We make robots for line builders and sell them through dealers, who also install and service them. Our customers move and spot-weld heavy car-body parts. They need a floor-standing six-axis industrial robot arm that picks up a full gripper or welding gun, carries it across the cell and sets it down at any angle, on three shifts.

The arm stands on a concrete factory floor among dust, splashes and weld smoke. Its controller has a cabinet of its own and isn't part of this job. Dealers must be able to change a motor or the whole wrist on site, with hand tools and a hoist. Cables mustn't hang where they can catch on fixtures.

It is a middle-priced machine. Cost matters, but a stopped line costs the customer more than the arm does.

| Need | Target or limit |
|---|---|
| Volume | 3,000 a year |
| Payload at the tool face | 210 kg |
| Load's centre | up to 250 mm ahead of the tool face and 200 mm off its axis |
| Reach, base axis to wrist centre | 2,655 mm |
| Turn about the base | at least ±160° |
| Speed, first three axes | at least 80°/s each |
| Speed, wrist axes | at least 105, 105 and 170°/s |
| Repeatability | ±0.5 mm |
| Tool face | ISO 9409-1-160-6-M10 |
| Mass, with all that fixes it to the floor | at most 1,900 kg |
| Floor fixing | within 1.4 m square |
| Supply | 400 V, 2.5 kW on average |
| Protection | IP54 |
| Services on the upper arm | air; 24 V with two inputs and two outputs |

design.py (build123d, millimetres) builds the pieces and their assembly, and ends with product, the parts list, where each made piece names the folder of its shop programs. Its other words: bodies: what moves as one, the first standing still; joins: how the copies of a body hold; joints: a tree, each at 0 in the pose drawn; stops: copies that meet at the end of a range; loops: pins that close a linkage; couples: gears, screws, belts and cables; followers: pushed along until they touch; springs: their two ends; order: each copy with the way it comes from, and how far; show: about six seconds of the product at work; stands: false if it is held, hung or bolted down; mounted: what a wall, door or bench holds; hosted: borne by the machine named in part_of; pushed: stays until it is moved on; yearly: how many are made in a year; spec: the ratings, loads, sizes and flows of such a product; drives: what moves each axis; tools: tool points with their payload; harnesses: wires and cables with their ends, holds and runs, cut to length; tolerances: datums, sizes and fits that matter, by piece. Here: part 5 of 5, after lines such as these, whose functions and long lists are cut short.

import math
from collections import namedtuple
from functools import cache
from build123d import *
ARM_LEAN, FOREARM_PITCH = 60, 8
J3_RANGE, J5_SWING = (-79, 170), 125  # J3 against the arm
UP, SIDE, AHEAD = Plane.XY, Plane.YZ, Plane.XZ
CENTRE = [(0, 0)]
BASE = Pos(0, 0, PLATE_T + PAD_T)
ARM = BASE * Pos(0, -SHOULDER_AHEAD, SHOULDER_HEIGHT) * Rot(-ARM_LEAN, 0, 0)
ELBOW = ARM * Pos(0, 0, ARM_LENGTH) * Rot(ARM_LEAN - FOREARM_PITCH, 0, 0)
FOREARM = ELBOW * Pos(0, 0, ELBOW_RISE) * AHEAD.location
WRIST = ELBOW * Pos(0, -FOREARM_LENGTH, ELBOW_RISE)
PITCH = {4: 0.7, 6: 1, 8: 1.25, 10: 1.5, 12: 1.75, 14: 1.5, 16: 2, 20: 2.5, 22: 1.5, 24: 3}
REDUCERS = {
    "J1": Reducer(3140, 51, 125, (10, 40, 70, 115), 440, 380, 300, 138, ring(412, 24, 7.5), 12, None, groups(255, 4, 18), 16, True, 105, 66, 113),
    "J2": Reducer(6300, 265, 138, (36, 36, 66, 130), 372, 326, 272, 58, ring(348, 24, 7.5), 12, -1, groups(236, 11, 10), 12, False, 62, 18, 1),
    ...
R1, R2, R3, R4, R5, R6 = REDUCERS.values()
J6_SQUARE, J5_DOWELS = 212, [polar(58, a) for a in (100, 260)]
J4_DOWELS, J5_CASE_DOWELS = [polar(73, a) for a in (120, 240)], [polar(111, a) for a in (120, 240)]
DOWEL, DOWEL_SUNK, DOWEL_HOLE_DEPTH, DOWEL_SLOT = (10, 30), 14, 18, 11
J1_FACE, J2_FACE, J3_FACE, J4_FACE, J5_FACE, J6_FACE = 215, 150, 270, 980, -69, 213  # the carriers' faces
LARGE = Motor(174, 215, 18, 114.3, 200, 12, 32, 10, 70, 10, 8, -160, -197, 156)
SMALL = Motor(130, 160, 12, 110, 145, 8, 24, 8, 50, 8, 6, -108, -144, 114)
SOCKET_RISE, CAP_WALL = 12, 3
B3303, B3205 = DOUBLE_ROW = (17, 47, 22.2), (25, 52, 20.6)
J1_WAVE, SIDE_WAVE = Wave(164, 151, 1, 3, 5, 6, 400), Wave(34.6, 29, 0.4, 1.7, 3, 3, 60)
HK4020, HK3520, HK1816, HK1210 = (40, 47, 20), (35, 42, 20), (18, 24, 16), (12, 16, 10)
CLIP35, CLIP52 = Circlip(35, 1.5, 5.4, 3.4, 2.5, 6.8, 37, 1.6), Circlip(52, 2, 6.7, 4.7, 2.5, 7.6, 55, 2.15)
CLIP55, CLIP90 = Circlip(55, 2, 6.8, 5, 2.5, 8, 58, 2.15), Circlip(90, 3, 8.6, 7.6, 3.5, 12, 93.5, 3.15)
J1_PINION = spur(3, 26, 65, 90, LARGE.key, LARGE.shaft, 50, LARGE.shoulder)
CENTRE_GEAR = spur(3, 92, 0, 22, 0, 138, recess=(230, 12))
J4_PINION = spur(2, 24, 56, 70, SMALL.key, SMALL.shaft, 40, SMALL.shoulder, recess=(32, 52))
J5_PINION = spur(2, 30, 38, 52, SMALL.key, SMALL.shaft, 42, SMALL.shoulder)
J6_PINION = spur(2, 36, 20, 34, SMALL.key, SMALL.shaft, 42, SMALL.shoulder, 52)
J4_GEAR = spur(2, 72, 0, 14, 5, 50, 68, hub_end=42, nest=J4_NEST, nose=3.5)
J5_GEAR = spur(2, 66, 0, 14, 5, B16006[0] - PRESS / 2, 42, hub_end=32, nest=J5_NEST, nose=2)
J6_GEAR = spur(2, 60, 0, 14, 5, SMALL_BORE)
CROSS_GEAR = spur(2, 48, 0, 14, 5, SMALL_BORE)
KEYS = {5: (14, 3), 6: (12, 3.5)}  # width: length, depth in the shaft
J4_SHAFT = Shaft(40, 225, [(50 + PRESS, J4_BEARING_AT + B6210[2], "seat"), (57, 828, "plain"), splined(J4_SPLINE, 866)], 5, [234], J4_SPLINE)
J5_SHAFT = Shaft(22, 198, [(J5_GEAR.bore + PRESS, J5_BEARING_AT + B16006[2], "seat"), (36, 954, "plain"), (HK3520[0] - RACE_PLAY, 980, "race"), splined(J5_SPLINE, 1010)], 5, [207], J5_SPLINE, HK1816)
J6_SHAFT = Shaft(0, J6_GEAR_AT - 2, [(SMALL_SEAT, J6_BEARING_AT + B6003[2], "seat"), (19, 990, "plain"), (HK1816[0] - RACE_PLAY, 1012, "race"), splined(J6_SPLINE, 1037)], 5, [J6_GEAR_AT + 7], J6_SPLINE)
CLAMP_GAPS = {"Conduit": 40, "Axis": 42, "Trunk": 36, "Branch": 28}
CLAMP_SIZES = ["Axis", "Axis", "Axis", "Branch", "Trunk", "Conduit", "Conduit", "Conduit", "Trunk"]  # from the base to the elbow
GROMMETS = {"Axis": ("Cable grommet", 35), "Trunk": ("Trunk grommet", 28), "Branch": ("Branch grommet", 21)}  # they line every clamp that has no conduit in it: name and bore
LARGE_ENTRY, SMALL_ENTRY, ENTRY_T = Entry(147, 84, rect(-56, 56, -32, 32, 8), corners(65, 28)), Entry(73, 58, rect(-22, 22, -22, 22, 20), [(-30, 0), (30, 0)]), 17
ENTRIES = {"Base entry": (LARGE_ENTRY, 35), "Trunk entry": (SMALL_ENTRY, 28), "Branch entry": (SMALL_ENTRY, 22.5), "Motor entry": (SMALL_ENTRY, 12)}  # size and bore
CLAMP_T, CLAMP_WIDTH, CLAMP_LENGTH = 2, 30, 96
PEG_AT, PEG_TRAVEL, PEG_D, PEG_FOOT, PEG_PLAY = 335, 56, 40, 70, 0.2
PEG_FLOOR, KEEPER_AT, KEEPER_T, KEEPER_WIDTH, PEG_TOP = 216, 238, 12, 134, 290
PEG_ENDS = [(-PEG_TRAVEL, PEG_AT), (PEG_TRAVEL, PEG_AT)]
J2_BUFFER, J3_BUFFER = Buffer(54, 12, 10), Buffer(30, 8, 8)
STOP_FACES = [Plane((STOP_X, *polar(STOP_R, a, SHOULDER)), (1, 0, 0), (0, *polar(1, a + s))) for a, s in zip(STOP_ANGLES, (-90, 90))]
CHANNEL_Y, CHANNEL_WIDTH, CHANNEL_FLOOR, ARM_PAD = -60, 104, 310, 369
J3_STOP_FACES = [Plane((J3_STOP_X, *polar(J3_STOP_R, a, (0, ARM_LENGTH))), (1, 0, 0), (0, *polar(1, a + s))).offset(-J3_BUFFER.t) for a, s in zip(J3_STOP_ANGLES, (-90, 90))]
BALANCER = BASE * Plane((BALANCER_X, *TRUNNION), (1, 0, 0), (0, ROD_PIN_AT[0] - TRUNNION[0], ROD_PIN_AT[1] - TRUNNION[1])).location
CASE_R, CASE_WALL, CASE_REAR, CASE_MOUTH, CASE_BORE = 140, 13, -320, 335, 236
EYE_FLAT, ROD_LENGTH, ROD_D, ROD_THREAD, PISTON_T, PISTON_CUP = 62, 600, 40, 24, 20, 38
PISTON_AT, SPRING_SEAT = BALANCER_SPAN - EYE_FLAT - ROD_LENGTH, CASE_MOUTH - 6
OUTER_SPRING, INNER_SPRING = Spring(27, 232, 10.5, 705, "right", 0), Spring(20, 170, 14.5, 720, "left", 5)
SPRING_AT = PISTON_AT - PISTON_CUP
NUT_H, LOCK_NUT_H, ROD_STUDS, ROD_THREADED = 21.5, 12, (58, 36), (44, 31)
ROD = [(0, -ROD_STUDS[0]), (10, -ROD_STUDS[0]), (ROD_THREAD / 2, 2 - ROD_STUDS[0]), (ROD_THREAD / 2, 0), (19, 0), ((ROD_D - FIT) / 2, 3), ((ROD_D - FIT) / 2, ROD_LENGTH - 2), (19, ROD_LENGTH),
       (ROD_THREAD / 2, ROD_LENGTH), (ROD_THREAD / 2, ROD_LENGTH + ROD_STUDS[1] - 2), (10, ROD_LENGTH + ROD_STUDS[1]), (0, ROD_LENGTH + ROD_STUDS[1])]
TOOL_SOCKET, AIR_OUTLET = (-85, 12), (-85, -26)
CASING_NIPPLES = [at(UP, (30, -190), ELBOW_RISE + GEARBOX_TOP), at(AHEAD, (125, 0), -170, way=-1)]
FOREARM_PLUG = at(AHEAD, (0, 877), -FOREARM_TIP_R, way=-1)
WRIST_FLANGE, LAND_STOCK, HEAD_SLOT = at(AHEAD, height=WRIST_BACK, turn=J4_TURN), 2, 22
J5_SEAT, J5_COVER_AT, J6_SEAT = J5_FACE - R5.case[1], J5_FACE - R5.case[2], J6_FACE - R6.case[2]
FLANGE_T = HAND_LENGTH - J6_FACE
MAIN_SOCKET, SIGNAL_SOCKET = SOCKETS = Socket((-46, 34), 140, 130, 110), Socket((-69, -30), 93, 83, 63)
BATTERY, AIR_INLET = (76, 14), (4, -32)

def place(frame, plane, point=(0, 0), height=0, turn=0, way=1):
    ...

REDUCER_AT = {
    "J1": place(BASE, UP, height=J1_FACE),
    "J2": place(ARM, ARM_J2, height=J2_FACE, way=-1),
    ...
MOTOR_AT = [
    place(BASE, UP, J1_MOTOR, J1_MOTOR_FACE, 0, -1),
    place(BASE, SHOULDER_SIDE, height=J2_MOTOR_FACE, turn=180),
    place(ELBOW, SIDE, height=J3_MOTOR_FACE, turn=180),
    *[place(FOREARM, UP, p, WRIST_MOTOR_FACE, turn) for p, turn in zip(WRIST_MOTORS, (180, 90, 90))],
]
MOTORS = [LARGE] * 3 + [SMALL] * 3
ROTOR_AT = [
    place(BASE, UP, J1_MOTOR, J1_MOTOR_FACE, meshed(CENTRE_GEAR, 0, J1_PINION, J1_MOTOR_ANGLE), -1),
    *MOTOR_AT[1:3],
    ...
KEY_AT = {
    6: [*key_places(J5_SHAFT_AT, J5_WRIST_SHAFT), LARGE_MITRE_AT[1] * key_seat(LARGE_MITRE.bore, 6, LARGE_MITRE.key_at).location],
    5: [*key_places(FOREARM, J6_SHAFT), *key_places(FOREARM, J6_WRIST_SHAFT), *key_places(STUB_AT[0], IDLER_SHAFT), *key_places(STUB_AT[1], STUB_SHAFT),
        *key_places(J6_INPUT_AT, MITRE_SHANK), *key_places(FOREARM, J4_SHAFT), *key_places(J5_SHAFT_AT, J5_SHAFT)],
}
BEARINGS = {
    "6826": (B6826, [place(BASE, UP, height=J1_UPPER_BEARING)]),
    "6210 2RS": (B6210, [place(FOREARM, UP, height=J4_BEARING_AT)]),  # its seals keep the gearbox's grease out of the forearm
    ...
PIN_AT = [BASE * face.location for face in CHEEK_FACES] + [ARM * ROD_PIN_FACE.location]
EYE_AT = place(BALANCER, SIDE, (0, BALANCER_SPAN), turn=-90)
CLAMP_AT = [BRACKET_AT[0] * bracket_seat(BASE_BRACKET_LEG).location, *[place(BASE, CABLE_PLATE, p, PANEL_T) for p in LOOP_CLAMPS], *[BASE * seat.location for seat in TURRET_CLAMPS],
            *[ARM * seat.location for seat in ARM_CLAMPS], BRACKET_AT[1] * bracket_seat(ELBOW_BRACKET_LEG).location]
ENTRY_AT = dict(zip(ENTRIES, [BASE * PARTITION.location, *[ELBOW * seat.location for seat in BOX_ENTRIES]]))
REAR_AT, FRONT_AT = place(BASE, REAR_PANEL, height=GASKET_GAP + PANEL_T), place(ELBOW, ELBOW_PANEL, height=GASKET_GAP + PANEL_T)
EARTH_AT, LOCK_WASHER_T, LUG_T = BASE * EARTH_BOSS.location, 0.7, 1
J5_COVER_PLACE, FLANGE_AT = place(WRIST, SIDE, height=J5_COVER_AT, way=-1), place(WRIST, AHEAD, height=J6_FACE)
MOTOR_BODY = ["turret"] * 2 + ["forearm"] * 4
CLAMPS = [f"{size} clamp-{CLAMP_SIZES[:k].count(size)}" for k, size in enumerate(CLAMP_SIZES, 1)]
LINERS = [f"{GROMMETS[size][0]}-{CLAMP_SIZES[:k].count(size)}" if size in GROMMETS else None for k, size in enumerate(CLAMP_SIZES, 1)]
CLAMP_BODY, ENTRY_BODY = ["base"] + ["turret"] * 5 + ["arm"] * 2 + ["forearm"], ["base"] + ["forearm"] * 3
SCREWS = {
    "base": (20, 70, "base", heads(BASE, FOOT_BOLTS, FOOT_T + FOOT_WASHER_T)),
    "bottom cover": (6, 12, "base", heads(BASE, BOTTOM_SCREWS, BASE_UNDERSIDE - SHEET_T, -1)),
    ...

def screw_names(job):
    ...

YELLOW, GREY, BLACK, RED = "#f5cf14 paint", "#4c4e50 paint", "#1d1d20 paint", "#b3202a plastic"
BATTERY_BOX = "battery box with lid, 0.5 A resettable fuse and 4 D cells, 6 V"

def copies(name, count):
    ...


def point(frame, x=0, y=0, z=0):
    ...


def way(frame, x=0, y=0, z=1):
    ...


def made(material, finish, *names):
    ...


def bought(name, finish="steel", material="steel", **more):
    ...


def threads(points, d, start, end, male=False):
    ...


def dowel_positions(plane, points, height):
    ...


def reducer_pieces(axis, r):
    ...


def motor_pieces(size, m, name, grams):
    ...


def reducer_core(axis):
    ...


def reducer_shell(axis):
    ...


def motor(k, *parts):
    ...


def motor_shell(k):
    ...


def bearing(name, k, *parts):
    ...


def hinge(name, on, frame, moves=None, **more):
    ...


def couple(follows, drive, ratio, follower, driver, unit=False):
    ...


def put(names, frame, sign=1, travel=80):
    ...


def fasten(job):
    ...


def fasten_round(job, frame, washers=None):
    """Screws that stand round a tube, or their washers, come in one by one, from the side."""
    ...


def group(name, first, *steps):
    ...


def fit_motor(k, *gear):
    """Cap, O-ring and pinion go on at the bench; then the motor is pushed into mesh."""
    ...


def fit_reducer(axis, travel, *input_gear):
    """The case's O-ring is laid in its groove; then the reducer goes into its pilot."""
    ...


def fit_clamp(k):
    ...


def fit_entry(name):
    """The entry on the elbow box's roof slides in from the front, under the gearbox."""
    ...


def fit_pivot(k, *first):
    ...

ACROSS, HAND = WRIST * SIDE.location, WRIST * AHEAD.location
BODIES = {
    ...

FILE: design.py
    "turret": ["Table-1", "Turret-1", "Pipe seal-1", "Long dowel-1", "Diamond pin-1", *copies("Buffer", 2), *copies("Trunnion pin", 2), *[f"Grease nipple-{k}" for k in (1, 2, 5, 6)], "Grease plug-4",
               "Flush plug-5", "Cable plate-1", "J1 wave washer-1",
               *reducer_shell("J1"), *reducer_shell("J2"), *motor_shell(1), *motor_shell(2), *bearing("6826", 1, "outer")],
    "arm": ["Lower arm-1", *copies("J3 buffer", 2), "Arm cover-1", "Eye pin-1", "Grease nipple-7", "J2 O-ring-1", "J3 O-ring-1", *copies("Grease plug", 2), *reducer_core("J2"), *reducer_core("J3")],
    "forearm": ["Elbow casing-1", "Forearm-1", "Dowel-3", "Elbow bracket-1", "Elbow panel-1", "Elbow gasket-1", "Tool socket-1", "Air union-2", "Grease nipple-3", "Grease nipple-4",
                "Forearm seal-1", "Large circlip-1", "Flush plug-3", *copies("Flush plug", 15)[11:], "Grease plug-5", *copies("Forearm washer", 12),
                *reducer_shell("J3"), *reducer_shell("J4"), *[c for k in (3, 4, 5, 6) for c in motor_shell(k)], *bearing("6210 2RS", 1, "outer", "balls")],
    "wrist": ["Wrist body-1", *copies("Bearing spacer", 2), "Large circlip-2", *[f"Dowel-{k}" for k in (1, 2, 4, 5)], "J4 O-ring-1", "J5 O-ring-1", *reducer_core("J4"), *copies("J4 input bearing", 2), *reducer_core("J5"),
              *bearing("6210", 1, "outer", "balls"), *bearing("6210", 2, "outer"), *bearing("6210", 3, "outer", "balls"), *bearing("3303", 1, "outer"), "Bearing 3303 balls-2", *bearing("6812", 1, "inner")],
    "tilt": ["Tilt housing-1", "Side case-1", "Side case seal-1", "Side cover-1", *copies("Side wave washer", 2), "J5 cover-1", *copies("J5 washer", 12), "Dowel-6", "Dowel-7",
             "J5 input bearing-1", "Circlip-1", "Flush plug-4", "Grease plug-3", *reducer_shell("J5"), *reducer_shell("J6"),
             *bearing("6812", 1, "outer", "balls"), *bearing("3303", 2, "outer"), *bearing("3205", 1, "outer"), *bearing("6003", 2, "outer"), *bearing("6003", 3, "outer")],
    "flange": ["Tool flange-1", "Flange cap-1", "J6 O-ring-1", *copies("Flush plug", 2), *reducer_core("J6")],
    "balancer": ["Balancer case-1", "Balancer cover-1", "Rod bush-1", "Rod wiper-1", "Outer spring-1", "Inner spring-1", *copies("Needle bearing HK4020", 2), *copies("Pivot seal", 2), *copies("Thrust washer", 2)],
    "rod": ["Balancer rod-1", "Spring plate-1", "Rod nut-1", "Rod lock nut-1", "Rod eye-1", "Eye set screw-1", "Needle bearing HK4020-3", "Needle bearing HK4020-4", "Pivot seal-3", "Pivot seal-4"],
    "centre gear": ["Centre gear-1", "J1 input-1", *bearing("6826", 1, "inner", "balls")],
    "J1 rotor": [*motor(1, "rotor"), "J1 pinion-1", "Large end washer-1"],
    **{f"J{k} rotor": [*motor(k, "rotor"), f"J{k} input-1"] for k in (2, 3)},
    **{f"J{k} rotor": [*motor(k, "rotor"), f"J{k} pinion-1", f"Small end washer-{k - 3}"] for k in (4, 5, 6)},
    "J4 shaft": ["J4 shaft-1", "J4 gear-1", "J4 gear circlip-1", "J4 input-1", "Key 5x5-7", "Needle bearing HK3520-1", *bearing("6210 2RS", 1, "inner"), *bearing("16006 2RS", 1, "outer", "balls")],
    "J5 shaft": ["J5 shaft-1", "J5 gear-1", "J5 gear circlip-1", "Key 5x5-8", "J5 coupling-1", "J5 wrist shaft-1", "Large mitre gear-1", "Large shim-1", "Key 6x6-1", *copies("Needle bearing HK1816", 2),
                 *bearing("16006 2RS", 1, "inner"), *bearing("6210", 1, "inner"), *bearing("6210", 3, "inner"), *bearing("6003", 1, "outer", "balls"), *bearing("6203", 1, "outer", "balls")],
    "J6 shaft": ["J6 shaft-1", "J6 gear-1", "Key 5x5-1", "Thrust ring-1", "J6 coupling-1", "J6 wrist shaft-1", "First mitre gear-1", "Key 5x5-2", "Shim-1", *bearing("6003", 1, "inner"), *bearing("6203", 1, "inner")],
    "J5 input": ["J5 input-1", "Key 6x6-2", "Large mitre gear-2", "Large shim-2", *bearing("6210", 2, "inner")],

    "idler": ["Idler shaft-1", "Gear sleeve-1", "J6 gear-2", "First mitre gear-2", "Shim-2", "Key 5x5-3", "Key 5x5-4", *bearing("3303", 1, "inner"), *bearing("6003", 2, "inner", "balls")],
    "cross shaft": ["Stub shaft-1", "Gear sleeve-2", "Cross gear-1", "Shim-3", "Key 5x5-5", *bearing("3303", 2, "inner"), *bearing("6003", 3, "inner", "balls")],
    "J6 input": ["J6 input-1", "Key 5x5-6", "Small mitre gear-1", "J6 input shim-1", *bearing("3205", 1, "inner")],
    # The wrist is a differential: its gears also roll round one another when J4 or J5 turns. Each gear has one real bearing and one turn;
    # the shares of that turn are listed as hinges in series, on the bearing's ball rows
    "J5 input by J4": bearing("6210", 2, "balls"),
    "idler by J4": ["Bearing 3303 balls-1"],
    "cross shaft by J4": ["Bearing 3303 balls-3"], "cross shaft by J5": ["Bearing 3303 balls-4"],
    "J6 input by J4": ["Bearing 3205 balls-1"], "J6 input by J5": ["Bearing 3205 balls-2"],
}
for job, (_, _, body, _) in SCREWS.items():
    BODIES[body] += screw_names(job)
for clamp, liner, body in zip(CLAMPS, LINERS, CLAMP_BODY):
    BODIES[body] += filter(None, (clamp, liner))
for name, body in zip(ENTRIES, ENTRY_BODY):
    BODIES[body].append(f"{name}-1")
for axis, body in zip(REDUCERS, ("turret", "turret", "forearm", "forearm", "tilt", "tilt")):
    BODIES[body].append(f"{axis} case O-ring-1")

PRESSED = [
    ("Cable pipe-1", "Base-1"), ("Pipe seal-1", "Turret-1"), ("Rod bush-1", "Balancer cover-1"), ("Rod wiper-1", "Balancer cover-1"),
    *zip(copies("Dowel", 7), ["Wrist body-1"] * 2 + ["Elbow casing-1"] + ["Wrist body-1"] * 2 + ["Tilt housing-1"] * 2), *zip(copies("Long dowel", 3), ["Table-1"] + ["Base-1"] * 2),
    ("Diamond pin-1", "Table-1"), ("Long dowel-2", "Base pad-2"), ("Long dowel-3", "Base pad-1"),
    ("Flange cap-1", "Tool flange-1"), ("J5 input bearing-1", "J5 cover-1"), ("Needle bearing HK3520-1", "J4 input-1"), *zip(copies("Needle bearing HK1816", 2), ["J5 shaft-1", "J5 wrist shaft-1"]),
    *[pair for name in ("Needle bearing HK4020", "Pivot seal") for pair in zip(copies(name, 4), ["Balancer case-1"] * 2 + ["Rod eye-1"] * 2)],
    ("J4 gear-1", "J4 shaft-1"), ("J5 gear-1", "J5 shaft-1"), ("J6 gear-1", "J6 shaft-1"), ("J6 gear-2", "Idler shaft-1"), ("Cross gear-1", "Stub shaft-1"),
    *zip(copies("Large mitre gear", 2), ["J5 wrist shaft-1", "J5 input-1"]), *zip(copies("First mitre gear", 2), ["J6 wrist shaft-1", "Idler shaft-1"]), ("J6 input-1", "Small mitre gear-1"),
    ("Bearing 6826 inner-1", "J1 input-1"), ("Bearing 6812 outer-1", "Side case-1"), ("Side case seal-1", "Side case-1"),
    ("Forearm seal-1", "Forearm-1"), ("Bearing 6210 2RS outer-1", "Forearm-1"), ("Bearing 6210 2RS inner-1", "J4 shaft-1"), ("Bearing 16006 2RS inner-1", "J5 shaft-1"),
    *zip(copies("Bearing 6210 inner", 3), [*copies("Large mitre gear", 2), "J5 wrist shaft-1"]), ("Bearing 6210 outer-2", "Wrist body-1"),
    ("Bearing 6203 outer-1", "Large mitre gear-1"), ("Bearing 6203 inner-1", "J6 wrist shaft-1"), ("Bearing 3205 outer-1", "Tilt housing-1"), ("Bearing 3205 inner-1", "Small mitre gear-1"),
    ("Bearing 16006 2RS outer-1", "J4 gear-1"), ("Bearing 6003 outer-1", "J5 gear-1"), *zip(copies("Bearing 6003 inner", 3), ["J6 shaft-1", "Idler shaft-1", "Stub shaft-1"]),
    *zip(copies("Bearing 3303 outer", 2), ["Wrist body-1", "Side case-1"]), *zip(copies("Bearing 3303 inner", 2), ["Idler shaft-1", "Stub shaft-1"]),
]
# Sliding fits in retaining compound.
BONDED = [("Bearing 6812 inner-1", "Wrist body-1"), ("J5 coupling-1", "J5 wrist shaft-1"), ("J6 coupling-1", "J6 wrist shaft-1"),
          ("Bearing 6210 outer-1", "Wrist body-1"), ("Bearing 6210 outer-3", "Wrist body-1")]


def fit_key(width, k):
    return put(f"Key {width}x{width}-{k}", KEY_AT[width][k - 1], travel=30)


# Each shaft is backed at its free front end while its gear is pressed on. The J4 reducer then slides onto the J4 shaft's spline, in sight.
FOREARM_UNIT = group(
    "forearm", "Forearm-1", put("Forearm seal-1", HAND), put("Flush plug-3", FOREARM * FOREARM_PLUG.location, travel=20),
    group("J4 shaft", "J4 shaft-1", put(bearing("6210 2RS", 1), HAND, -1), fit_key(5, 7)), put("@J4 shaft", HAND, -1, 660), put("Large circlip-1", HAND, -1), put("J4 gear-1", HAND, -1),
    group("J4 reducer", [*reducer_shell("J4"), *reducer_core("J4"), "J4 input-1", *copies("J4 input bearing", 2)], put("J4 case O-ring-1", HAND, -1), put("Needle bearing HK3520-1", HAND)),
    put("@J4 reducer", HAND), fasten("J4 case"),
    group("J5 shaft", "J5 shaft-1", put("Needle bearing HK1816-1", HAND), put(bearing("16006 2RS", 1), HAND, -1), fit_key(5, 8)),
    put("@J5 shaft", HAND, -1, 840), put("J4 gear circlip-1", HAND, -1), put("J5 gear-1", HAND, -1),
    group("J6 shaft", "J6 shaft-1", put(bearing("6003", 1), HAND, -1), put("Thrust ring-1", HAND, -1), fit_key(5, 1)),
    put("@J6 shaft", HAND, -1, 880), put("J5 gear circlip-1", HAND, -1), put("J6 gear-1", HAND, -1))

WRIST_UNIT = group(
    "wrist", "Wrist body-1", put(copies("Dowel", 2), ACROSS, -1), put(["Dowel-4", "Dowel-5"], HAND, -1),
    group("idler", "Idler shaft-1", put("Shim-2", ACROSS, -1), fit_key(5, 3), put("First mitre gear-2", ACROSS, -1), put(bearing("3303", 1), ACROSS, travel=100)), put("@idler", ACROSS, -1, 230),
    group("wrist shafts", "J5 wrist shaft-1", put("Needle bearing HK1816-2", HAND, -1), put(bearing("6210", 3), HAND, -1), put("Bearing spacer-1", HAND, travel=130), fit_key(6, 1),
          group("J5 mitre", "Large mitre gear-1", put("Large shim-1", HAND, -1), put(bearing("6210", 1), HAND, -1)), put("@J5 mitre", HAND),
          group("J6 wrist shaft", "J6 wrist shaft-1", put(bearing("6203", 1), HAND), put("Shim-1", HAND), fit_key(5, 2), put("First mitre gear-1", HAND)), put("@J6 wrist shaft", HAND, travel=230),
          put("J6 coupling-1", HAND, -1), put("J5 coupling-1", HAND, -1, 100)),
    put("@wrist shafts", HAND, -1, 300), put("Bearing spacer-2", HAND, -1, 130), put("Large circlip-2", HAND, -1),
    group("J5 input", "Large mitre gear-2", put("Large shim-2", ACROSS, -1), put(bearing("6210", 2), ACROSS, -1), group("J5 input shaft", "J5 input-1", fit_key(6, 2)), put("@J5 input shaft", ACROSS, -1)),
    put("@J5 input", ACROSS, -1),
    put("J5 O-ring-1", ACROSS, -1, 110),
    group("tilt", "Tilt housing-1", put(["Dowel-6", "Dowel-7"], ACROSS, -1),
          group("J6 input", "Small mitre gear-1", put("J6 input shim-1", HAND), put(bearing("3205", 1), HAND), fit_key(5, 6), put("J6 input-1", HAND)),
          put("@J6 input", HAND), put("Circlip-1", HAND),
          group("J6 reducer", [*reducer_shell("J6"), *reducer_core("J6")], put("J6 O-ring-1", HAND), put("Tool flange-1", HAND), fasten("tool flange"),
                put("Flange cap-1", HAND), put(copies("Flush plug", 2), HAND), put("J6 case O-ring-1", HAND, -1)), put("@J6 reducer", HAND), fasten("J6 case"),
          put([*reducer_shell("J5"), *reducer_core("J5")], ACROSS, -1)),
    put("@tilt", ACROSS, -1, 280), fasten("J5 carrier"), put("J5 case O-ring-1", ACROSS, -1),
    group("J5 cover", "J5 cover-1", put("J5 input bearing-1", ACROSS)), put("@J5 cover", ACROSS, -1), put(copies("J5 washer", 12), ACROSS, -1), fasten("J5 cover"), put("Grease plug-3", ACROSS, -1),
    group("side case", "Side case-1", put(bearing("6812", 1), ACROSS, -1), put("Side case seal-1", ACROSS, -1),
          group("cross shaft", "Stub shaft-1", put("Shim-3", ACROSS, travel=100), put(bearing("3303", 2), ACROSS, travel=100)), put("@cross shaft", ACROSS, -1, 110)),
    put("@side case", ACROSS, travel=130), fasten("side case"), put(copies("Gear sleeve", 2), ACROSS),
    # Gears and bearings are drawn on by a bolt in each shaft's end, and come off with a puller in the gears' holes; the cover slides over the bearings.
    put("Key 5x5-4", KEY_AT[5][3], travel=10), put("Key 5x5-5", KEY_AT[5][4], travel=10), put("J6 gear-2", ACROSS), put("Cross gear-1", ACROSS),
    put(bearing("6003", 2), ACROSS), put(bearing("6003", 3), ACROSS), put(copies("Side wave washer", 2), ACROSS), put("Side cover-1", ACROSS), fasten("side cover"), put("Flush plug-4", ACROSS))

# Joints without an O-ring take flange sealant: pipe and base, table and turret, the forearm's root, the side case and its cover.
ORDER = [
    {"put": ["Floor plate-1"]}, put(copies("Base pad", 4), BASE), *[put(copies(f"Anchor {part}", 12), BASE, travel=110) for part in ("stud", "washer", "nut")],
    group("base", "Base-1", put(copies("Flush plug", 11)[5:], BASE), group("bottom cover", "Bottom cover-1", put("Base bracket-1", BASE), fasten("base bracket")), put("@bottom cover", BASE, -1, 120), fasten("bottom cover")),
    put("@base", BASE), put(["Long dowel-2", "Long dowel-3"], BASE, travel=250), put(copies("Base washer", 8), BASE, travel=250), {**fasten("base"), "travel": 250},
    put("Stop peg-1", BASE), put("Stop keeper-1", BASE), fasten("stop keeper"), put("Drain plug-1", ACROSS, travel=20),
    put("Cable pipe-1", BASE), put("J1 O-ring-1", BASE, travel=220), put([*reducer_shell("J1"), *reducer_core("J1"), "J1 input bearing-1"], BASE, travel=220), fasten("J1 carrier"),
    put("J1 case O-ring-1", BASE, travel=170), put("Table-1", BASE, travel=170), fasten("table"), put(["Long dowel-1", "Diamond pin-1"], BASE),
    # The J1 input gear stands on the press's table to take its upper bearing, and then slides into the reducer.
    group("J1 input", "J1 input-1", put("Centre gear-1", BASE), fasten("centre gear"), put(bearing("6826", 1), BASE)), put("@J1 input", BASE, travel=130), put("J1 wave washer-1", BASE),
    group("turret", "Turret-1", put("Pipe seal-1", BASE, -1, 90), *[put(f"Buffer-{k}", BASE * face.location, travel=20) for k, face in enumerate(STOP_FACES, 1)],
          put(["Grease nipple-1", "Grease plug-4"], BASE, travel=20), put(["Grease nipple-2", "Flush plug-5"], ACROSS, travel=20), fasten("cheek")),
    put("@turret", BASE, travel=100), fasten("turret"), put("Cable plate-1", ACROSS, -1), fasten("cable plate"), *fit_motor(1, "J1 pinion-1", "Large end washer-1"),
    *fit_reducer("J2", 390), put("J2 O-ring-1", ACROSS, travel=250),
    {"put": ["Lower arm-1"], "path": [[70, 0, 0], [0, -300, 520]]}, fasten("J2 hub"), put(copies("Grease plug", 2), ACROSS), *fit_motor(2, "J2 input-1"),
    *[put(f"J3 buffer-{k}", ARM * face.location, travel=20) for k, face in enumerate(J3_STOP_FACES, 1)],
    group("elbow", "Elbow casing-1", put(copies("Flush plug", 15)[11:], HAND, -1, 20), *fit_reducer("J3", 90), put("J3 O-ring-1", ACROSS), *fit_motor(3, "J3 input-1"), put("Dowel-3", HAND),
          *[put(f"Grease nipple-{k}", ELBOW * seat.location, travel=20) for k, seat in enumerate(CASING_NIPPLES, 3)], put("Grease plug-5", ACROSS, -1, 20), put("Elbow bracket-1", ACROSS), fasten("elbow bracket")),
    put("@elbow", ACROSS, -1, 120), fasten("J3 hub"),
    FOREARM_UNIT, put("@forearm", HAND, travel=130), *fasten_round("forearm", FOREARM, copies("Forearm washer", 12)), *fasten_round("forearm", FOREARM),
    put("J4 O-ring-1", HAND), WRIST_UNIT, put("@wrist", HAND), *fasten_round("wrist body", FOREARM),
    *[step for k in (4, 5, 6) for step in fit_motor(k, f"J{k} pinion-1", f"Small end washer-{k - 3}")],
    # The harness is laid with both panels off: its base end is fed down the pipe, and its first clamp and its earth are reached through the rear opening.
    *[step for k in range(1, len(CLAMPS) + 1) for step in fit_clamp(k)], *[step for name in ENTRIES for step in fit_entry(name)],
    put("Earth lock washer-1", EARTH_AT, travel=40), fasten("earth"), put("Arm cover-1", ACROSS), fasten("arm cover"),
    group("rear panel", "Rear panel-1", put(["Main socket-1", "Signal socket-1"], REAR_AT), put(["Battery case-1", "Battery lid-1", *copies("Battery cell", 4)], REAR_AT), fasten("socket and battery"),
          put("Air union-1", REAR_AT)),
    put("Rear gasket-1", REAR_AT), put("@rear panel", REAR_AT), fasten("rear panel"),
    group("elbow panel", "Elbow panel-1", put(["Tool socket-1", "Air union-2"], HAND), fasten("panel blanks")), put("Elbow gasket-1", HAND, travel=30), put("@elbow panel", HAND, travel=30), fasten("elbow panel"),
    # The eye is tightened with the rod held by its flats, and the nuts with it held by the eye.
    # The springs are closed under a press, and the balancer is pinned with the arm upright and its rod on the jack screw
    group("balancer", "Balancer case-1", *fit_pivot(1, "Thrust washer"), *fit_pivot(2, "Thrust washer"),
          group("rod", "Balancer rod-1", group("eye", "Rod eye-1", *fit_pivot(3), *fit_pivot(4)), put("@eye", BALANCER), put("Eye set screw-1", ACROSS),
                group("cover", "Balancer cover-1", put("Rod bush-1", BALANCER), put("Rod wiper-1", BALANCER)), put("@cover", BALANCER, -1, 560),
                put("Inner spring-1", BALANCER, -1, 560), put("Outer spring-1", BALANCER, -1, 560), put("Spring plate-1", BALANCER, -1), put("Rod nut-1", BALANCER, -1), put("Rod lock nut-1", BALANCER, -1)),
          put("@rod", BALANCER, travel=540), fasten("balancer cover")),
    put("@balancer", BALANCER, -1, 800), put("Trunnion pin-1", ACROSS, -1), fasten("pin 1"), put("Trunnion pin-2", ACROSS), fasten("pin 2"), put("Eye pin-1", ACROSS, travel=140), fasten("pin 3"),
    *[put(f"Grease nipple-{k}", pin, travel=30) for k, pin in enumerate(PIN_AT, 5)],
]
SIDE_RATIO = J6_GEAR.teeth / CROSS_GEAR.teeth


# ---------------------------------------------------------------- wiring
# The controller's cabinet holds the breaker and the fuses of all rails that come through the two sockets; its stop circuit cuts the amplifier and drops the brakes.
#   400 V, three phases from the six-axis servo amplifier: J1 to J3 16 A each (4 mm2), J4 to J6 7 A each (1.25 mm2), each with its earth
#   90 V from the amplifier's brake outputs: 0.6 A for each brake, in the motor's power plug
#   5 V, 0.3 A and a serial pair from the servo card, through the signal socket: one cable of three twisted pairs to each encoder, its screen on a pin at both ends;
#     the supply pair is 0.75 mm2, and loses 0.09 V at most
#   6 V from the battery box, behind its 0.5 A fuse: keeps each encoder's turn count, through the third pair
#   24 V, 1 A, two inputs, two outputs: the tool socket
# Every cable has a jacket, and none is over 6.4 across, so that each bears the twist of J1; for that the large motors take single-core cables, and the air two small hoses.
def motor_plugs(k, leaves):
    frame, m, out = MOTOR_AT[k - 1], MOTORS[k - 1], way(MOTOR_AT[k - 1], 0, 1, 0)
    return {f"J{k} {name}": {"on": motor(k, "frame")[0], "by": by, "at": point(frame, 0, m.square / 2 + SOCKET_RISE, z), "out": out, "row": list(Vector(out).cross(Vector(leaves))),
                             "exit": leaves, "keyed": f"insert turned to position {k}"} for name, by, z in (("power", "M23 6" if m is LARGE else "M17 6", m.power), ("encoder", "M12 8", m.encoder))}


def motor_cables(k):
    large = MOTORS[k - 1] is LARGE
    leads = [(f"{phase}{k}", colour, 16 if large else 7) for phase, colour in zip("UVW", ("brown", "black", "grey"))]
    leads += [("PE", "green-yellow", 0), (f"BRAKE{k}", "red", 0.6), (f"BRAKE{k}_RETURN", "white", 0.6)]
    cores = [[net, str(6 * k - 6 + pin), str(pin), colour, amps] for pin, (net, colour, amps) in enumerate(leads, 1)]
    power = [("1x4", 4.8, [core]) for core in cores[:4]] if large else [("4x1.25", 6.4, cores[:4])]
    return [{"kind": f"{size} PTFE torsion robot cable, PUR jacket, 600 V", "d": d, "from": "main", "to": f"J{k} power", "cores": part} for size, d, part in [*power, ("2x0.5", 4.4, cores[4:])]]


def encoder_cores(k):
    return [("+5V", "red 0.75 mm2", 0.3), ("0V", "black 0.75 mm2", 0.3), (f"DATA{k}+", "green 0.25 mm2", 0.02), (f"DATA{k}-", "yellow 0.25 mm2", 0.02), ("SCREEN", "clear 0.25 mm2", 0),
            ("+6V", "orange 0.25 mm2", 0.01), ("0V_BATTERY", "blue 0.25 mm2", 0.01)]


def encoder_tails(k):
    """Behind the rear panel the jacket ends, and the cores part for the signal socket and the battery box."""
    pins = [f"signal.{5 * k - 4 + n}" for n in range(5)] + [f"battery.{k}", f"battery.{k + 6}"]
    return [[net, pin, f"split.{7 * k - 6 + n}", f"flex {wire}", amps] for n, ((net, wire, amps), pin) in enumerate(zip(encoder_cores(k), pins))]


def signal_cable(start, to, first_pin, cores, size, d):
    return {"kind": f"{size} screened twisted pair robot cable", "d": d, "from": start, "to": to, "cores": [[net, str(first_pin + n), str(n + 1), colour, amps] for n, (net, colour, amps) in enumerate(cores)]}


def inward(frame, on, by, where, depth, **more):
    return {"on": on, "by": by, "at": point(frame, *where, -depth), "out": way(frame, z=-1), "row": way(frame, 1, 0, 0), **more}


def breakout(frame, where, along):
    return {"at": point(frame, *where), "along": way(frame, *along)}


def run(cover, frame, *via):
    return {"via": [point(frame, *v) if isinstance(v, tuple) else v for v in via], **({"cover": cover} if cover else {})}


HOSE, SLEEVE = "dark grey conduit 32", "sleeve"
HARNESS = {
    "name": "Robot cable",
    "after": screw_names("J6 motor")[0],
    "ends": {
        "main": inward(REAR_AT, "Rear panel-1", "heavy-duty 37", MAIN_SOCKET.at, 12, drawn="Main socket-1", amps=40),
        "signal": inward(REAR_AT, "Rear panel-1", "heavy-duty 42", SIGNAL_SOCKET.at, 12, drawn="Signal socket-1", amps=10),
        "split": {"by": "strip", "at": point(BASE, 10, 300, 105), "along": [0, 1, 0]},
        "battery": inward(REAR_AT, "Battery case-1", "M12 12", BATTERY, 44, exit=[1, 0, 0], row=[0, 0, 1]),
        "earth": {"on": screw_names("earth")[0], "by": "ring M6", "at": point(EARTH_AT, z=LOCK_WASHER_T), "out": [1, 0, 0], "row": way(EARTH_AT)},
        "air in": inward(REAR_AT, "Air union-1", "fitting", AIR_INLET, 14),
        "air out": inward(FRONT_AT, "Air union-2", "fitting", AIR_OUTLET, 14),
        "tool": inward(FRONT_AT, "Elbow panel-1", "M17 12", TOOL_SOCKET, 14, drawn="Tool socket-1"),
        **motor_plugs(1, [-1, 0, 0]), **motor_plugs(2, [0, 1, 0]), **motor_plugs(3, way(ELBOW, 0, -1, 0)), **motor_plugs(4, [-1, 0, 0]),
        **motor_plugs(5, way(ELBOW, 0, -1, -2)), **motor_plugs(6, way(ELBOW, 0, -1, -2)),
    },
    "holds": {
        **{f"c{k}": {"by": LINERS[k - 1] or CLAMPS[k - 1], "at": point(frame, z=CLAMP_GAPS[CLAMP_SIZES[k - 1]] / 2), "along": way(frame, 0, 1, 0)} for k, frame in enumerate(CLAMP_AT, 1)},
        **{name.lower(): {"by": f"{name}-1", "at": point(frame, z=ENTRY_T / 2), "along": way(frame)} for name, frame in ENTRY_AT.items()},
        "box": breakout(ELBOW, (80, -192, 0), (-1, 0, -0.2)),
        "fork": breakout(BASE, (0, 270, 100), (0, 1, 0)),
    },
    "runs": [
        run(SLEEVE, BASE, "main", 235, "fork"), run(SLEEVE, BASE, "fork", 62, "base entry"), run(None, BASE, "split", 95, "base entry"), run(None, BASE, "air in", 280, "base entry"),
        run(None, BASE, "earth", 205, "fork"),
        run(None, BASE, "signal", 160, "split"), run(None, BASE, "battery", 135, "split"),
        run(SLEEVE, BASE, "base entry", 275, (0, 60, 28), "c1"),
        run(SLEEVE, BASE, "c1", 586, "c2"),  # a loose sleeve, in which each cable twists by itself
        run(SLEEVE, BASE, "c2", 240, (6, 62, 748), "c3"),
        run(SLEEVE, BASE, "c3", 405, (-15, 100, 520), (-45, 30, 465), (-70, -25, 452), "c4"), run(SLEEVE, BASE, "c3", 405, (10, 118, 520), (55, 70, 455), (90, -10, 452), "c5"),
        run(SLEEVE, BASE, "c4", 325, (-240, -90, 500), (-250, -45, 580), "J1 power"), run(SLEEVE, BASE, "c4", 390, (-255, -80, 500), (-265, -35, 610), "J1 encoder"),
        run(SLEEVE, BASE, "c4", 270, (-195, -140, 475), "J2 power"), run(SLEEVE, BASE, "c4", 310, (-222, -150, 480), "J2 encoder"),
        run(SLEEVE, BASE, "c5", 204, (215, -58, 450), (255, -84, 452), "c6"),
        run(HOSE, BASE, "c6", 695, (405, -175, 490), (420, -270, 620), (390, -240, 770), "c7"),
        run(HOSE, ARM, "c7", 550, (342, CHANNEL_Y, 420), (344, CHANNEL_Y, 640), "c8"),
        run("dark grey sleeve", ELBOW, "c8", 810, (445, -60, -40), (485, -70, 80), (410, -160, 235), "c9"),
        run("dark grey sleeve", ELBOW, "c9", 245, (185, -194, 215), "trunk entry"), run(None, ELBOW, "trunk entry", 125, "box"),
        run(None, ELBOW, "box", 175, (-15, -196, 16), "tool"), run(None, ELBOW, "box", 168, (-15, -196, -22), "air out"),
        run(None, ELBOW, "box", 122, (25, -200, 18), "motor entry"), run(SLEEVE, ELBOW, "box", 208, "branch entry"),
        run(SLEEVE, ELBOW, "motor entry", 235, (8, -100, 80), (15, -60, 155), "J4 power"), run(SLEEVE, ELBOW, "motor entry", 260, (4, -100, 80), (12, -30, 140), "J4 encoder"),
        run(SLEEVE, ELBOW, "branch entry", 305, (-165, -172, -45), (-150, -150, -115), (-105, -90, -135), "J3 power"),
        run(SLEEVE, ELBOW, "branch entry", 300, (-170, -172, -40), (-180, -140, -110), (-142, -80, -130), "J3 encoder"),
        run(SLEEVE, ELBOW, "branch entry", 370, (-168, -172, 25), (-172, -140, 110), "J5 power"), run(SLEEVE, ELBOW, "branch entry", 390, (-168, -172, 25), (-165, -115, 130), "J5 encoder"),
        run(SLEEVE, ELBOW, "branch entry", 250, (-168, -162, 10), (-176, -110, 60), "J6 power"), run(SLEEVE, ELBOW, "branch entry", 280, (-168, -162, 10), (-174, -95, 65), "J6 encoder"),
    ],
    "wires": [wire for k in range(1, 7) for wire in encoder_tails(k)] + [["PE", "main.37", "earth.1", "4 mm2 flex 600 V green-yellow"]],
    "cables": [
        *[cable for k in range(1, 7) for cable in motor_cables(k)],
        *[signal_cable("split", f"J{k} encoder", 7 * k - 6, encoder_cores(k), "3x2x0.25/0.75", 6.2) for k in range(1, 7)],
        signal_cable("signal", "tool", 31, [("+24V", "brown", 1), ("0V_TOOL", "blue", 1), ("RI1", "white", 0.02), ("RI2", "grey", 0.02), ("RO1", "green", 0.2), ("RO2", "pink", 0.2), ("SCREEN", "clear", 0)],
                     "3x2x0.25", 5.3),
        *[{"kind": "PU air hose", "d": 6, "from": "air in", "to": "air out"} for _ in range(2)],
    ],
}

product = {
    "name": "Six-axis handling robot, 210 kg",
    "yearly": 3000,
    "pieces": {
        **made("mild steel S235", "#2b2929 paint", "Floor plate", "Base pad"),
        **made("cast iron", GREY, "Base"),
        **made("ductile iron", YELLOW, "Table", "Turret", "Lower arm", "Elbow casing", "Wrist body", "Tilt housing", "Balancer case", "Balancer cover", "Rod eye"),
        **made("aluminium A356", YELLOW, "Forearm", "Side case", "Side cover", "J5 cover"),
        **made("steel C45", "#35353a paint", "Tool flange"),
        **made("alloy steel 42CrMo4", "chrome", "Balancer rod"),
        **made("steel C45", "steel", "Spring plate", "Cable pipe", "J4 shaft", "J5 shaft", "J6 shaft", "J5 wrist shaft", "J6 wrist shaft", "Idler shaft"),
        **made("mild steel S235", "steel", "Bearing spacer", "Gear sleeve", "Thrust ring"),
        **made("case-hardening steel 16MnCr5", "blackened steel", "Trunnion pin", "Eye pin"),
        **made("spring steel", BLACK, "Outer spring", "Inner spring"),
        **made("case-hardening steel 16MnCr5", "steel", "Centre gear", "J1 pinion", "J4 pinion", "J5 pinion", "J6 pinion", "J4 gear", "J5 gear", "J6 gear", "Cross gear",
               "Large mitre gear", "First mitre gear", "Small mitre gear", "Stub shaft", "J5 coupling", "J6 coupling"),
        **made("steel DC01", YELLOW, "Conduit clamp", "Axis clamp", "Trunk clamp", "Branch clamp", "Arm cover"),
        **made("steel DC01", GREY, "Bottom cover"),
        **made("mild steel S235", YELLOW, "Elbow panel", "Elbow bracket", "Cable plate"),
        **made("mild steel S235", GREY, "Rear panel", "Base bracket", "Stop keeper"),
        **made("steel C45", "blackened steel", "Stop peg"),
        **made("PBT-GF30 V0", RED, "Large motor cap", "Small motor cap"),
        **made("rubber NBR", "black rubber", "Rear gasket", "Elbow gasket"),
        **{name: piece for axis, r in REDUCERS.items() for name, piece in reducer_pieces(axis, r).items()},
        **motor_pieces("Large", LARGE, "AC servo motor 400 V 5.5 kW 30 N m 4000 rpm, with 90 V spring brake and absolute encoder", (9300, 10000, 6500, 3000)),
        **motor_pieces("Small", SMALL, "AC servo motor 400 V 2.5 kW 12 N m 4000 rpm, with 90 V spring brake and absolute encoder", (5000, 4200, 2500, 1300)),
        **{f"Bearing {name} {part}": bought(f"{'double-row angular-contact' if size in DOUBLE_ROW else 'deep-groove'} ball bearing {name}, {size[0]} x {size[1]} x {size[2]}")
           for name, (size, _) in BEARINGS.items() for part in ("outer", "inner", "balls")},
        **{f"Needle bearing {name}": bought(f"drawn-cup needle bearing {name}{seals}, {d} x {outer} x {width}")
           for name, seals, (d, outer, width) in (("HK4020", "", HK4020), ("HK3520", " 2RS", HK3520), ("HK1816", " 2RS", HK1816))},
        **{f"Key {w}x{w}": bought(f"parallel key DIN6885 A {w} x {w} x {length}, steel C45") for w, (length, _) in KEYS.items()},
        **{f"Screw M{d}x{length}": {"bought": f"ISO4762 M{d}x{length}", "finish": "blackened steel"} for d, length, _, _ in SCREWS.values()},
        "Anchor stud": {"bought": "ROD M20x100", "finish": "zinc steel", "hosted": True},  # a chemical anchor; its length in the floor is left off
        "Anchor washer": {"bought": "ISO7089 M20", "finish": "zinc steel"},
        "Anchor nut": {"bought": "ISO4032 M20", "finish": "zinc steel"},
        "Earth lock washer": bought("serrated lock washer DIN 6798 A 6.4", "zinc steel"),
        "Rod nut": {"bought": "ISO4032 M24"},
        "Rod lock nut": {"bought": "ISO4035 M24"},
        "Eye set screw": {"bought": "ISO4026 M8x16", "finish": "blackened steel"},
        "Base washer": bought("hardened washer EN 14399-6 M20, 21 x 37 x 4", "blackened steel"),
        "Long dowel": {"bought": "ISO2338 12x60"},
        "Diamond pin": bought("diamond locating pin 12 x 60, hardened, press-fit shank", "steel", "steel"),
        "Dowel": {"bought": "ISO2338 10x30"},
        "Flush plug": {"bought": "ISO4026 M10x10", "finish": "blackened steel"},
        "Forearm washer": {"bought": "ISO7089 M12", "finish": "blackened steel"},
        "J5 washer": bought("hardened washer ISO 7089 M10, 300 HV, 10.5 x 20 x 2", "blackened steel"),
        **{name: bought(f"bore circlip DIN 472 {c.bore} x {c.t}, groove {c.groove} x {c.slot}", "blackened spring steel", "spring steel", flexible=True)
           for name, c in (("Circlip", CLIP52), ("Large circlip", CLIP90), ("J4 gear circlip", CLIP55), ("J5 gear circlip", CLIP35))},
        **{name: bought(f"wave spring washer for a bearing, {w.outer} x {w.inner} x {w.t}, free height {w.free}, {w.newtons} N at {w.fitted}", "blackened spring steel", "spring steel")
           for name, w in (("J1 wave washer", J1_WAVE), ("Side wave washer", SIDE_WAVE))},
        "Shim": bought("shim ring DIN 988 17 x 24 x 1"),
        "J6 input shim": bought("shim ring DIN 988 25 x 35 x 1"),
        "Large shim": bought("shim ring DIN 988 50 x 62 x 1"),
        "Side case seal": bought("rotary shaft seal 60 x 80 x 8, type A, nbr", "black rubber", "rubber NBR"),
        "Forearm seal": bought("rotary shaft seal 70 x 90 x 10, type A, nbr", "black rubber", "rubber NBR"),
        "Large end washer": bought("shaft end washer 45 x 9 x 4"),
        "Small end washer": bought("shaft end washer 30 x 6.6 x 3"),
        "Rod bush": bought("wrapped steel-backed PTFE plain bush ISO 3547, 40 x 44 x 50"),
        "Rod wiper": bought("metal-cased rod wiper seal 40 x 50 x 7, nbr", "black rubber", "rubber NBR"),
        "Pivot seal": bought("sealing ring for needle bearings 40 x 47 x 4, nbr", "black rubber", "rubber NBR"),
        "Thrust washer": bought("steel-backed PTFE thrust washer 26 x 44 x 1.5"),
        **{name: bought(f"split square cable grommet with lips, {CLAMP_GAPS[size]} x {CLAMP_GAPS[size]} x {CLAMP_WIDTH}, for a bundle of {bore}", "black rubber", "rubber NBR")
           for size, (name, bore) in GROMMETS.items()},
        **{name: bought(f"split cable entry frame {size.length} x {size.width} x {ENTRY_T}, IP54, with gasket and multi-hole rubber grommets for a bundle of {bore}", "black plastic", "PA6")
           for name, (size, bore) in ENTRIES.items()},
        "Pipe seal": bought("rotary shaft seal 110 x 130 x 12, type A, nbr", "black rubber", "rubber NBR"),
        "Flange cap": bought("rubber-covered end cap 40 x 7, nbr", "black rubber", "rubber NBR"),
        **{name: bought(f"rubber stop buffer {b.d} x {b.t} with M{b.thread} stud", "black rubber", "rubber NR", threads=threads(CENTRE, b.thread, 0, -12, True))
           for name, b in (("Buffer", J2_BUFFER), ("J3 buffer", J3_BUFFER))},
        "Grease nipple": bought("grease nipple M6, DIN 71412 A, straight", "zinc steel", "zinc steel", grams=3.1, threads=threads(CENTRE, 6, -5.5, 0, True)),
        "Grease plug": bought("sealing screw plug M10, hexagon socket", "blackened steel", threads=threads(CENTRE, 10, 0, -12, True)),
        "Drain plug": bought("taper screw plug DIN 906 M14x1.5", "blackened steel", threads=threads(CENTRE, 14, 0, -10, True)),
        "Main socket": bought("heavy-duty modular panel socket size 24B, 500 V, with earth: three 4-way 40 A modules, two 6-way 16 A, one 12-way 10 A", "grey paint", "aluminium", grams=380),
        "Signal socket": bought("heavy-duty panel socket size 10B, 42 ways, 250 V 10 A", "grey paint", "aluminium", grams=190),
        "Tool socket": bought("circular panel socket, 12 pins, 60 V 3 A", "#35353a paint", "aluminium", grams=30, threads=threads(CENTRE, 22, 0, -14, True)),
        "Air union": bought("push-in bulkhead Y union M14x1.5, for an 8 mm tube outside and two of 6 inside, 10 bar", "nickel", "brass", threads=threads(CENTRE, 14, 0, -14, True)),
        **{f"Battery {part}": bought(BATTERY_BOX, "black plastic", "ABS") for part in ("case", "lid")},
        "Battery cell": bought(BATTERY_BOX, "zinc steel", grams=140),
    },
    "bodies": BODIES,
    "joins": [
        *[[pad, "Floor plate-1", "weld"] for pad in copies("Base pad", 4)],  # fillet welds round the pads
        *[[a, b, "press"] for a, b in PRESSED],
        *[[a, b, "glue"] for a, b in BONDED],
    ],
    "joints": [
        hinge("J1", "base", REDUCER_AT["J1"], "turret", range=[-180, 180]),
        hinge("J2", "turret", ARM * SIDE.location, "arm", range=[ARM_LEAN - 60, ARM_LEAN + 76]),
        # Measured against the arm; the controller limits it against the horizon, to 362 degrees in all, and by J2 so that the forearm clears the balancer
        hinge("J3", "arm", place(ELBOW, SIDE, way=-1), "forearm", range=[ARM_LEAN - FOREARM_PITCH + limit for limit in J3_RANGE], after={"J2": ARM_LEAN}),
        hinge("J4", "forearm", HAND, "wrist", range=[-360, 360]),
        hinge("J5", "wrist", place(WRIST, SIDE, way=-1), "tilt", range=[-J5_SWING, J5_SWING]),
        hinge("J6", "tilt", FLANGE_AT, "flange", range=[-360, 360]),
        hinge("balancer", "turret", BALANCER * SIDE.location),
        {"name": "rod", "type": "slide", "on": "balancer", "moves": "rod", "at": point(BALANCER, z=CASE_MOUTH), "axis": way(BALANCER), "range": [-124, 86]},
        {"name": "stop peg", "type": "slide", "on": "base", "moves": "stop peg", "at": point(BASE, *PEG_ENDS[1], PEG_FLOOR), "axis": [1, 0, 0], "range": [-2 * PEG_TRAVEL, 0]},
        hinge("centre gear", "turret", BEARINGS["6826"][1][0]),
        *[hinge(f"J{k} rotor", body, frame) for k, (body, frame) in enumerate(zip(MOTOR_BODY, ROTOR_AT), 1)],
        *[hinge(f"J{k} shaft", "forearm", FOREARM * Pos(0, 0, shaft.start)) for k, shaft in enumerate((J4_SHAFT, J5_SHAFT, J6_SHAFT), 4)],
        *[hinge(name, on, BEARINGS["6210"][1][1]) for name, on in (("J5 input by J4", "wrist"), ("J5 input", "J5 input by J4"))],
        *[hinge(name, on, BEARINGS["3303"][1][0]) for name, on in (("idler by J4", "wrist"), ("idler", "idler by J4"))],
        *[hinge(name + share, on, BEARINGS[size][1][-1]) for size, name in (("3303", "cross shaft"), ("3205", "J6 input"))
          for share, on in ((" by J4", "tilt"), (" by J5", name + " by J4"), ("", name + " by J5"))],
    ],
    "followers": [{"joint": "stop peg", "between": ["Stop peg-1", "Table-1"], "pushed": True}],
    "stops": [{"joint": "stop peg", "at": end - PEG_TRAVEL, "between": ["Stop peg-1", "Base-1"]} for end, _ in PEG_ENDS],
    "loops": [{"between": ["rod", "arm"], "at": point(EYE_AT), "axis": way(ACROSS)}],
    "springs": [{"copy": name, "from": ["balancer", point(BALANCER, z=SPRING_SEAT - spring.step)], "to": ["rod", point(BALANCER, z=SPRING_AT + spring.step)]}
                for name, spring in (("Outer spring-1", OUTER_SPRING), ("Inner spring-1", INNER_SPRING))],

    "couples": [
        couple("centre gear", "J1", -R1.ratio, "J1 input-1", "J1 carrier-1", unit=True),
        couple("J1 rotor", "centre gear", CENTRE_GEAR.teeth / J1_PINION.teeth, "J1 pinion-1", "Centre gear-1"),
        couple("J2 rotor", "J2", R2.ratio, "J2 input-1", "J2 crank-1", unit=True),
        couple("J3 rotor", "J3", R3.ratio, "J3 input-1", "J3 crank-1", unit=True),
        couple("J4 shaft", "J4", R4.ratio, "J4 input-1", "J4 crank-1", unit=True),
        couple("J4 rotor", "J4 shaft", -J4_GEAR.teeth / J4_PINION.teeth, "J4 pinion-1", "J4 gear-1"),
        couple("J5 input", "J5", -R5.ratio, "J5 input-1", "J5 input bearing-1", unit=True),
        couple("J5 shaft", "J5 input", 1, "Large mitre gear-1", "Large mitre gear-2"),
        couple("J5 rotor", "J5 shaft", -J5_GEAR.teeth / J5_PINION.teeth, "J5 pinion-1", "J5 gear-1"),
        couple("J6 input", "J6", R6.ratio, "J6 input-1", "J6 crank-1", unit=True),
        couple("cross shaft", "J6 input", -1, "Stub shaft-1", "Small mitre gear-1"),
        couple("idler", "cross shaft", -1 / SIDE_RATIO, "J6 gear-2", "Cross gear-1"),
        couple("J6 shaft", "idler", 1, "First mitre gear-1", "First mitre gear-2"),
        couple("J6 rotor", "J6 shaft", -J6_GEAR.teeth / J6_PINION.teeth, "J6 pinion-1", "J6 gear-1"),
        couple("J5 input by J4", "J4", -1, "Large mitre gear-2", "Large mitre gear-1"),
        couple("idler by J4", "J4", -1, "First mitre gear-2", "First mitre gear-1"),
        couple("cross shaft by J4", "idler by J4", -SIDE_RATIO, "Cross gear-1", "J6 gear-2"),
        couple("cross shaft by J5", "J5", -SIDE_RATIO, "Cross gear-1", "J6 gear-2"),
        *[couple(f"J6 input by {axis}", f"cross shaft by {axis}", -1, "Small mitre gear-1", "Stub shaft-1") for axis in ("J4", "J5")],
    ],
    # Rated and peak torques are the reducers'; through their gearing, at 80%, the motors give that or more (J2 6.4 kN m, J3 6.0). The balancer's springs take up to 6 kN m off J2.
    # The J6 motor turns with J4 as well as with J5
    "drives": [{"joint": f"J{k}", "by": motor(k, "frame", "rotor"), "rated": r.rated, "peak": round(2.5 * r.rated), "speed": speed, "brake": True, **({"with": f"J{k - 1}"} if k > 4 else {})}
               for k, (r, speed) in enumerate(zip(REDUCERS.values(), (95, 90, 95, 120, 120, 190)), 1)],
    "tools": [{"on": "Tool flange-1", "at": point(FLANGE_AT, z=FLANGE_T), "payload_kg": 210}],
    "tolerances": {
        "Wrist body": {"features": dowel_positions(SIDE, J5_DOWELS, J5_FACE + DOWEL_SUNK / 2) + dowel_positions(WRIST_FLANGE, J4_DOWELS, DOWEL_SUNK / 2)},
        "Tilt housing": {"features": dowel_positions(SIDE, J5_CASE_DOWELS, J5_SEAT + DOWEL_SUNK / 2)},
        **{name: {"features": dowel_positions(UP, points[:1], face + DOWEL_HOLE_DEPTH / 2)}
           for name, points, face in (("J4 carrier", J4_DOWELS, 0), ("J5 case", J5_CASE_DOWELS, R5.case[1]))},
    },
    "harnesses": [HARNESS],
    "order": ORDER,
    "show": [
        {"move": {"J1": -60, "J2": 75, "J3": 60, "J5": -83}, "seconds": 1.2},
        {"move": {"J2": 100, "J3": 62, "J5": -60}, "seconds": 0.7},
        {"move": {"J1": 0, "J2": 60, "J3": 70, "J4": 70, "J5": -45, "J6": 90}, "seconds": 1},
        {"move": {"J1": 75, "J2": 95, "J3": 52, "J4": 0, "J5": -55, "J6": 180}, "seconds": 1.3},
        {"move": {"J1": 0, "J2": 0, "J3": 0, "J5": 0, "J6": 0}, "seconds": 1.8},
    ],
    "stands": False,
    "mounted": ["Floor plate-1", *copies("Anchor stud", 12)],
    # 1240 kg of robot and 420 kg of floor plate and pads
    "spec": {"grams": 1660000, "volts": 400, "watts": 2500, "ip": 54, "mates": [["Tool flange-1", "PCD 160"]], "loads": [{"on": "Tool flange-1", "newtons": 2060, "way": [0, 0, -1]}]},
}
product["pieces"]["Balancer rod"]["threads"] = threads(CENTRE, ROD_THREAD, ROD[0][1], ROD[0][1] + ROD_THREADED[0], True) + threads(CENTRE, ROD_THREAD, ROD[-1][1], ROD[-1][1] - ROD_THREADED[1], True)
product["pieces"]["Rod eye"]["threads"] = [{"male": False, "d": ROD_THREAD, "pitch": PITCH[ROD_THREAD], "from": [EYE_FLAT - 5, 0, 0], "to": [24, 0, 0]}]
